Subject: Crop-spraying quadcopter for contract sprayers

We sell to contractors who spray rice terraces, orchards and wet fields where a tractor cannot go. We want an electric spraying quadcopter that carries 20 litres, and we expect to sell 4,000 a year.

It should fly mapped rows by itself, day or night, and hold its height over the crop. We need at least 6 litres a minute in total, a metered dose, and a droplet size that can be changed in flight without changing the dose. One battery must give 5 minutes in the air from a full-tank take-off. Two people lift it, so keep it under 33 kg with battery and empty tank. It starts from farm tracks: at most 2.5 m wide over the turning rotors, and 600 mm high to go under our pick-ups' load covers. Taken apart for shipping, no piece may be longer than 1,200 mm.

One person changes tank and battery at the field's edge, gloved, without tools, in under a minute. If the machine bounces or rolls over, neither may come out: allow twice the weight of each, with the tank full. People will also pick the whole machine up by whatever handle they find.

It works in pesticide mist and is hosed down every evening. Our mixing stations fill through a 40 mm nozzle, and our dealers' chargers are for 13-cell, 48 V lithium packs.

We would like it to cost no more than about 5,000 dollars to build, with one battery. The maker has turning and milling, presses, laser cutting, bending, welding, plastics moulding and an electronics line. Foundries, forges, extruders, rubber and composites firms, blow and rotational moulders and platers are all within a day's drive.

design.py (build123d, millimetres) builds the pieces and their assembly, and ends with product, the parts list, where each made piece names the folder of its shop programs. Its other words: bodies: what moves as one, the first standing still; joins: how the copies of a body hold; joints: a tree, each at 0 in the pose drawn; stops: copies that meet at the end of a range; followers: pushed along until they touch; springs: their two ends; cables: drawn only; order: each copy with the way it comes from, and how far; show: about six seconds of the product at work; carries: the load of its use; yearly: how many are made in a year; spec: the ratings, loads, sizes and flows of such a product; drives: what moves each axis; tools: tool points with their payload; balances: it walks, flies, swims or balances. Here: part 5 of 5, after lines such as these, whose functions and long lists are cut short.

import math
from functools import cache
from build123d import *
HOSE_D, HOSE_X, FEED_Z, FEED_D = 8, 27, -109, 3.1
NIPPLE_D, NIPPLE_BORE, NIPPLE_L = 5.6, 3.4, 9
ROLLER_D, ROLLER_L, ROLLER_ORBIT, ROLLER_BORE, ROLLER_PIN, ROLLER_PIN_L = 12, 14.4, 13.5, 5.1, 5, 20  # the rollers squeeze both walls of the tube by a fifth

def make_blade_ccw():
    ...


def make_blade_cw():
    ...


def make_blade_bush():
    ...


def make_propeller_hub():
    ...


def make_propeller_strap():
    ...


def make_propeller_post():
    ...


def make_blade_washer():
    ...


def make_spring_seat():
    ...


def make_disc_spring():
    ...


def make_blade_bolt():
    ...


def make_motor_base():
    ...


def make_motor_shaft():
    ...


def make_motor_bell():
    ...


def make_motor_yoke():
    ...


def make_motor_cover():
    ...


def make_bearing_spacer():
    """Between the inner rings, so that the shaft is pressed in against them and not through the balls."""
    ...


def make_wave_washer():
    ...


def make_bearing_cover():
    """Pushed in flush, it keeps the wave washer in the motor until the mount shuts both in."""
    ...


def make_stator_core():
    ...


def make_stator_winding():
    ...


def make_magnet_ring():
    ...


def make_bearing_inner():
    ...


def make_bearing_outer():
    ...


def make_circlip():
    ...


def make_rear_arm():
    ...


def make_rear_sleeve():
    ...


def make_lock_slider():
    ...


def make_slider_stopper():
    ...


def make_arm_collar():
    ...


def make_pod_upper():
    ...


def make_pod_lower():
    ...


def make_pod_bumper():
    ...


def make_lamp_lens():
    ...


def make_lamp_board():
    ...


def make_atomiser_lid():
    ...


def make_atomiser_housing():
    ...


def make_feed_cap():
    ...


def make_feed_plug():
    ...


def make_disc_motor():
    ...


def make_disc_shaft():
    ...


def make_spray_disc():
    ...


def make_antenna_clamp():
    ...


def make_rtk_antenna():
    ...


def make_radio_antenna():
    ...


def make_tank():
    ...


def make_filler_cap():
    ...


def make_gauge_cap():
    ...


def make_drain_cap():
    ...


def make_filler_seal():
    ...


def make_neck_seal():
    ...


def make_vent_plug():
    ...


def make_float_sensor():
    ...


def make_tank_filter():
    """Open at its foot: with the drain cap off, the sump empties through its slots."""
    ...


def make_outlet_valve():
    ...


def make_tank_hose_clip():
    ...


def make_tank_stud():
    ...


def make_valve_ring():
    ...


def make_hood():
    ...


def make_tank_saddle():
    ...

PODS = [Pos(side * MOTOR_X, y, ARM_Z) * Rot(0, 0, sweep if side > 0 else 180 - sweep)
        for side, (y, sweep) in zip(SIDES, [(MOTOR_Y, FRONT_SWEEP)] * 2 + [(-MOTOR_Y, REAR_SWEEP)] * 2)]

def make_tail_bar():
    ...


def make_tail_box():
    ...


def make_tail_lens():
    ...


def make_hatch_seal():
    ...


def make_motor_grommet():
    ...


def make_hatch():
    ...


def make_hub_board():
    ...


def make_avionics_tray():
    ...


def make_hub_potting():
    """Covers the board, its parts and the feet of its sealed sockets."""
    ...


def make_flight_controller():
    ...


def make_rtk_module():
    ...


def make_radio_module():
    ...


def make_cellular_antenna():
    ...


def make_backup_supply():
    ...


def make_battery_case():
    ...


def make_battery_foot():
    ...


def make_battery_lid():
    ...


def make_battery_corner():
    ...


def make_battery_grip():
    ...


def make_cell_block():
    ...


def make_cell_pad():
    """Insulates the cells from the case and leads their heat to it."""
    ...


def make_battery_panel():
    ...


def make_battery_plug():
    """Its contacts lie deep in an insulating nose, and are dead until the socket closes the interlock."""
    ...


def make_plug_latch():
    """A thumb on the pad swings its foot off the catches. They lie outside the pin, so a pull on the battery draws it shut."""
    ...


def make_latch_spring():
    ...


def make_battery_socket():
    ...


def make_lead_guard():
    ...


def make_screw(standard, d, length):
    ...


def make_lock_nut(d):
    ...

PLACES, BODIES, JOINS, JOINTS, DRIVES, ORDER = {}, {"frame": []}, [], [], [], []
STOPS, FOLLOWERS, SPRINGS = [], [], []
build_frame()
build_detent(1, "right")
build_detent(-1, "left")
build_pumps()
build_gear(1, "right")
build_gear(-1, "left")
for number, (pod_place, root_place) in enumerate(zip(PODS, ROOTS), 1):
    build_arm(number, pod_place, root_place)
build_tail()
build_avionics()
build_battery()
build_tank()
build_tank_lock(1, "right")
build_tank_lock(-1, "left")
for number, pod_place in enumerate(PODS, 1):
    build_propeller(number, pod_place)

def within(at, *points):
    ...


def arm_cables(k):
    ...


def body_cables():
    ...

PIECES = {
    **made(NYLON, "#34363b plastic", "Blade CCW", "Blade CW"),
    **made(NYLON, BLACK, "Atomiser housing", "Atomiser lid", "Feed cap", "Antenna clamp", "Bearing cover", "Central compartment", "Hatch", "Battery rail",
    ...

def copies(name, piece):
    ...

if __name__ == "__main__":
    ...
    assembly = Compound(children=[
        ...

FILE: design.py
        *copies("Pod upper", make_pod_upper()),  # Pod upper
        *copies("Motor base", make_motor_base()),  # Motor base
        *copies("Motor grommet", make_motor_grommet()),  # Motor grommet
        *copies("Stator core", make_stator_core()),  # Stator core
        *copies("Stator winding", make_stator_winding()),  # Stator winding
        *copies("Bearing outer", make_bearing_outer()),  # Bearing outer
        *copies("Bearing inner", make_bearing_inner()),  # Bearing inner
        *copies("Bearing spacer", make_bearing_spacer()),  # Bearing spacer
        *copies("Motor bell", make_motor_bell()),  # Motor bell
        *copies("Motor shaft", make_motor_shaft()),  # Motor shaft
        *copies("Motor yoke", make_motor_yoke()),  # Motor yoke
        *copies("Magnet ring", make_magnet_ring()),  # Magnet ring
        *copies("Circlip", make_circlip()),  # Circlip
        *copies("Wave washer", make_wave_washer()),  # Wave washer
        *copies("Bearing cover", make_bearing_cover()),  # Bearing cover
        *copies("Feed cap", make_feed_cap()),  # Feed cap
        *copies("Feed plug", make_feed_plug()),  # Feed plug
        *copies("Disc motor", make_disc_motor()),  # Disc motor
        *copies("Disc shaft", make_disc_shaft()),  # Disc shaft
        *copies("Atomiser housing", make_atomiser_housing()),  # Atomiser housing
        *copies("Atomiser lid", make_atomiser_lid()),  # Atomiser lid
        *copies("Lamp lens", make_lamp_lens()),  # Lamp lens
        *copies("Lamp board", make_lamp_board()),  # Lamp board
        *copies("Pod lower", make_pod_lower()),  # Pod lower
        *copies("Pod bumper", make_pod_bumper()),  # Pod bumper
        *copies("Spray disc", make_spray_disc()),  # Spray disc
        *copies("Lock slider", make_lock_slider()),  # Lock slider
        *copies("Slider stopper", make_slider_stopper()),  # Slider stopper
        *copies("Rear arm", make_rear_arm()),  # Rear arm
        *copies("Rear sleeve", make_rear_sleeve()),  # Rear sleeve
        *copies("Antenna clamp", make_antenna_clamp()),  # Antenna clamp
        *copies("RTK antenna", make_rtk_antenna()),  # RTK antenna
        *copies("Radio antenna", make_radio_antenna()),  # Radio antenna
        *copies("Arm collar", make_arm_collar()),  # Arm collar
        *copies("Hatch seal", make_hatch_seal()),  # Hatch seal
        *copies("Hatch", make_hatch()),  # Hatch
        *copies("Avionics tray", make_avionics_tray()),  # Avionics tray
        *copies("Flight controller", make_flight_controller()),  # Flight controller
        *copies("Radio module", make_radio_module()),  # Radio module
        *copies("RTK module", make_rtk_module()),  # RTK module
        *copies("Cellular antenna", make_cellular_antenna()),  # Cellular antenna
        *copies("Backup supply", make_backup_supply()),  # Backup supply
        *copies("Hub board", make_hub_board()),  # Hub board
        *copies("Hub potting", make_hub_potting()),  # Hub potting
        *copies("Tank saddle", make_tank_saddle()),  # Tank saddle
        *copies("Hood", make_hood()),  # Hood
        *copies("Tail bar", make_tail_bar()),  # Tail bar
        *copies("Battery socket", make_battery_socket()),  # Battery socket
        *copies("Lead guard", make_lead_guard()),  # Lead guard
        *copies("Tail box", make_tail_box()),  # Tail box
        *copies("Tail lens", make_tail_lens()),  # Tail lens
        *copies("Battery case", make_battery_case()),  # Battery case
        *copies("Battery foot", make_battery_foot()),  # Battery foot
        *copies("Cell block", make_cell_block()),  # Cell block
        *copies("Cell pad", make_cell_pad()),  # Cell pad
        *copies("Battery lid", make_battery_lid()),  # Battery lid
        *copies("Battery plug", make_battery_plug()),  # Battery plug
        *copies("Plug latch", make_plug_latch()),  # Plug latch
        *copies("Latch spring", make_latch_spring()),  # Latch spring
        *copies("Battery panel", make_battery_panel()),  # Battery panel
        *copies("Battery grip", make_battery_grip()),  # Battery grip
        *copies("Battery corner", make_battery_corner()),  # Battery corner
        *copies("Tank", make_tank()),  # Tank
        *copies("Outlet valve", make_outlet_valve()),  # Outlet valve
        *copies("Valve ring", make_valve_ring()),  # Valve ring
        *copies("Tank filter", make_tank_filter()),  # Tank filter
        *copies("Tank hose clip", make_tank_hose_clip()),  # Tank hose clip
        *copies("Tank stud", make_tank_stud()),  # Tank stud
        *copies("Filler cap", make_filler_cap()),  # Filler cap
        *copies("Filler seal", make_filler_seal()),  # Filler seal
        *copies("Vent plug", make_vent_plug()),  # Vent plug
        *copies("Gauge cap", make_gauge_cap()),  # Gauge cap
        *copies("Neck seal", make_neck_seal()),  # Neck seal
        *copies("Float sensor", make_float_sensor()),  # Float sensor
        *copies("Drain cap", make_drain_cap()),  # Drain cap
        *copies("Motor cover", make_motor_cover()),  # Motor cover
        *copies("Propeller hub", make_propeller_hub()),  # Propeller hub
        *copies("Propeller post", make_propeller_post()),  # Propeller post
        *copies("Blade washer", make_blade_washer()),  # Blade washer
        *copies("Blade bush", make_blade_bush()),  # Blade bush
        *copies("Blade CCW", make_blade_ccw()),  # Blade CCW
        *copies("Spring seat", make_spring_seat()),  # Spring seat
        *copies("Disc spring", make_disc_spring()),  # Disc spring
        *copies("Propeller strap", make_propeller_strap()),  # Propeller strap
        *copies("Blade bolt", make_blade_bolt()),  # Blade bolt
        *copies("Blade CW", make_blade_cw()),  # Blade CW
        *copies("Button screw M3x6", make_screw("ISO7380", 3, 6)),  # Button screw M3x6
        *copies("Button screw M4x10", make_screw("ISO7380", 4, 10)),  # Button screw M4x10
        *copies("Button screw M4x12", make_screw("ISO7380", 4, 12)),  # Button screw M4x12
        *copies("Button screw M4x14", make_screw("ISO7380", 4, 14)),  # Button screw M4x14
        *copies("Button screw M4x16", make_screw("ISO7380", 4, 16)),  # Button screw M4x16
        *copies("Button screw M4x30", make_screw("ISO7380", 4, 30)),  # Button screw M4x30
        *copies("Button screw M4x35", make_screw("ISO7380", 4, 35)),  # Button screw M4x35
        *copies("Button screw M4x8", make_screw("ISO7380", 4, 8)),  # Button screw M4x8
        *copies("Button screw M6x10", make_screw("ISO7380", 6, 10)),  # Button screw M6x10
        *copies("Cap screw M2.5x6", make_screw("ISO4762", 2.5, 6)),  # Cap screw M2.5x6
        *copies("Cap screw M2.5x8", make_screw("ISO4762", 2.5, 8)),  # Cap screw M2.5x8
        *copies("Cap screw M2x6", make_screw("ISO4762", 2, 6)),  # Cap screw M2x6
        *copies("Cap screw M3x10", make_screw("ISO4762", 3, 10)),  # Cap screw M3x10
        *copies("Cap screw M3x16", make_screw("ISO4762", 3, 16)),  # Cap screw M3x16
        *copies("Cap screw M3x25", make_screw("ISO4762", 3, 25)),  # Cap screw M3x25
        *copies("Cap screw M3x5", make_screw("ISO4762", 3, 5)),  # Cap screw M3x5
        *copies("Cap screw M3x6", make_screw("ISO4762", 3, 6)),  # Cap screw M3x6
        *copies("Cap screw M3x8", make_screw("ISO4762", 3, 8)),  # Cap screw M3x8
        *copies("Cap screw M4x10", make_screw("ISO4762", 4, 10)),  # Cap screw M4x10
        *copies("Cap screw M4x14", make_screw("ISO4762", 4, 14)),  # Cap screw M4x14
        *copies("Cap screw M4x16", make_screw("ISO4762", 4, 16)),  # Cap screw M4x16
        *copies("Cap screw M4x30", make_screw("ISO4762", 4, 30)),  # Cap screw M4x30
        *copies("Lock nut M3", make_lock_nut(3)),  # Lock nut M3
        *copies("Lock nut M4", make_lock_nut(4)),  # Lock nut M4
        *copies("Tapping screw 2.2x6.5", make_screw("TAPPING", 2.2, 6.5)),  # Tapping screw 2.2x6.5
        *copies("Tapping screw 2.9x13", make_screw("TAPPING", 2.9, 13)),  # Tapping screw 2.9x13
        *copies("Tapping screw 2.9x9.5", make_screw("TAPPING", 2.9, 9.5)),  # Tapping screw 2.9x9.5
        *copies("Tapping screw 4.2x13", make_screw("TAPPING", 4.2, 13)),  # Tapping screw 4.2x13
    ])

ROTORS, DISCS, PUMPS = ([f"{name} {k}" for k in (1, 2, 3, 4)] for name in ("rotor", "disc", "pump"))
FOLDED = {f"blade {k}{letter}": way * 60 for k in (1, 2, 3, 4) for letter, way in (("a", 1), ("b", -1))}
PUMP_TURN = 1080
ROLLING = {f"roller {k}{letter}": -PUMP_TURN * (1 + 2 * ROLLER_ORBIT / ROLLER_D) for k in (1, 2, 3, 4) for letter in "abc"}
FEED_IN, FEED_OUT = within(PODS[0], (HOSE_X, 0, FEED_Z + NIPPLE_L), (17, 0, FEED_Z))

product = {
    "name": "Crop-spraying quadcopter, 20 litres",
    "yearly": 4000,
    "pieces": PIECES,
    "bodies": BODIES,
    "joins": JOINS,
    "joints": JOINTS,
    "stops": [{"joint": "battery", "at": 0, "between": ["Battery lid-1", "Battery rail-1"]}, {"joint": "tank", "at": 0, "between": ["Tank-1", "Beam right-1"]}, *STOPS],
    "followers": FOLLOWERS,
    "springs": SPRINGS,
    "drives": DRIVES,
    "tools": [{"on": "Tank-1", "at": [0, 0, 350], "payload_kg": 20}],
    "balances": True,
    # 48 V, 120 A in hover, 210 A at rated torque, 360 A for 10 s at peak: cell block, its electronic switch (worked by the button, the only stop,
    #   and by the plug's interlock), plug, socket, two 16 mm2 silicone leads, M6 terminals, power board.
    #   Four 100 A speed controllers plug into sockets under the board; three 6 mm2 phase leads run from each arm plug to a lift motor (sensorless, no brake).
    #   Through a fuse each: four disc motors of 2.1 A with their own drivers (4 x 0.5 mm2 in each arm), and the pump board (four-core lead with a plug).
    # 32 V mean, 1 A each: the pump board's four switches; a five-core lead to each pump motor also brings back its Hall pulses, which meter the dose.
    # 12 V flight rail, 1.1 A from a 5 A converter, by the supply riser to the hub board: flight controller, and through a fuse each backup supply, radio and RTK receiver.
    # 12 V accessory rail, 2.6 A from a second one, through a fuse each: pod lamps (two cores in each arm, two on to the second lamp), tail lamp,
    #   three radars, terrain sensor, bolt switches and searchlight. Diodes feed the flight controller and its backup from whichever rail stands.
    # Signals: the control riser has a throttle line for each speed controller, the pack's voltage, and the pair from the battery's data lead.
    #   Spray gear, sensors, and radio with RTK each have a pair and an isolated port of their own, and each bolt switch has a line to the flight controller. Six feeders join the antennas to receiver and radio.
    # Liquid: strainer, tank hose, outlet valve, manifold, four suction hoses, pumps, four arm hoses, feed caps, discs.
    "cables": [lead for k in range(4) for lead in arm_cables(k)] + body_cables(),
    "order": ORDER,
    "carries": [{"on": ["Tank-1"], "newtons": 200}],
    "show": [{"move": FOLDED, "seconds": 0.8}, {"move": dict.fromkeys(FOLDED, 0), "seconds": 0.8}, {"move": dict.fromkeys(ROTORS, 360), "seconds": 1.2},
             {"light": True, "seconds": 0.2},
             {"move": {**dict.fromkeys(ROTORS, 2520), **dict.fromkeys(DISCS, 3600), **dict.fromkeys(PUMPS, PUMP_TURN), **ROLLING}, "seconds": 3.5, "steady": True}],
    "spec": {"grams": 27300,  # airframe 19.3 kg, empty tank 1.5 kg, battery 6.5 kg
             "volts": 48, "size": [None, None, 550],
             "flows": [{"of": "water", "bar": 0.5, "in": tuple(FEED_IN), "out": tuple(FEED_OUT), "bore": 2.5}]},
}
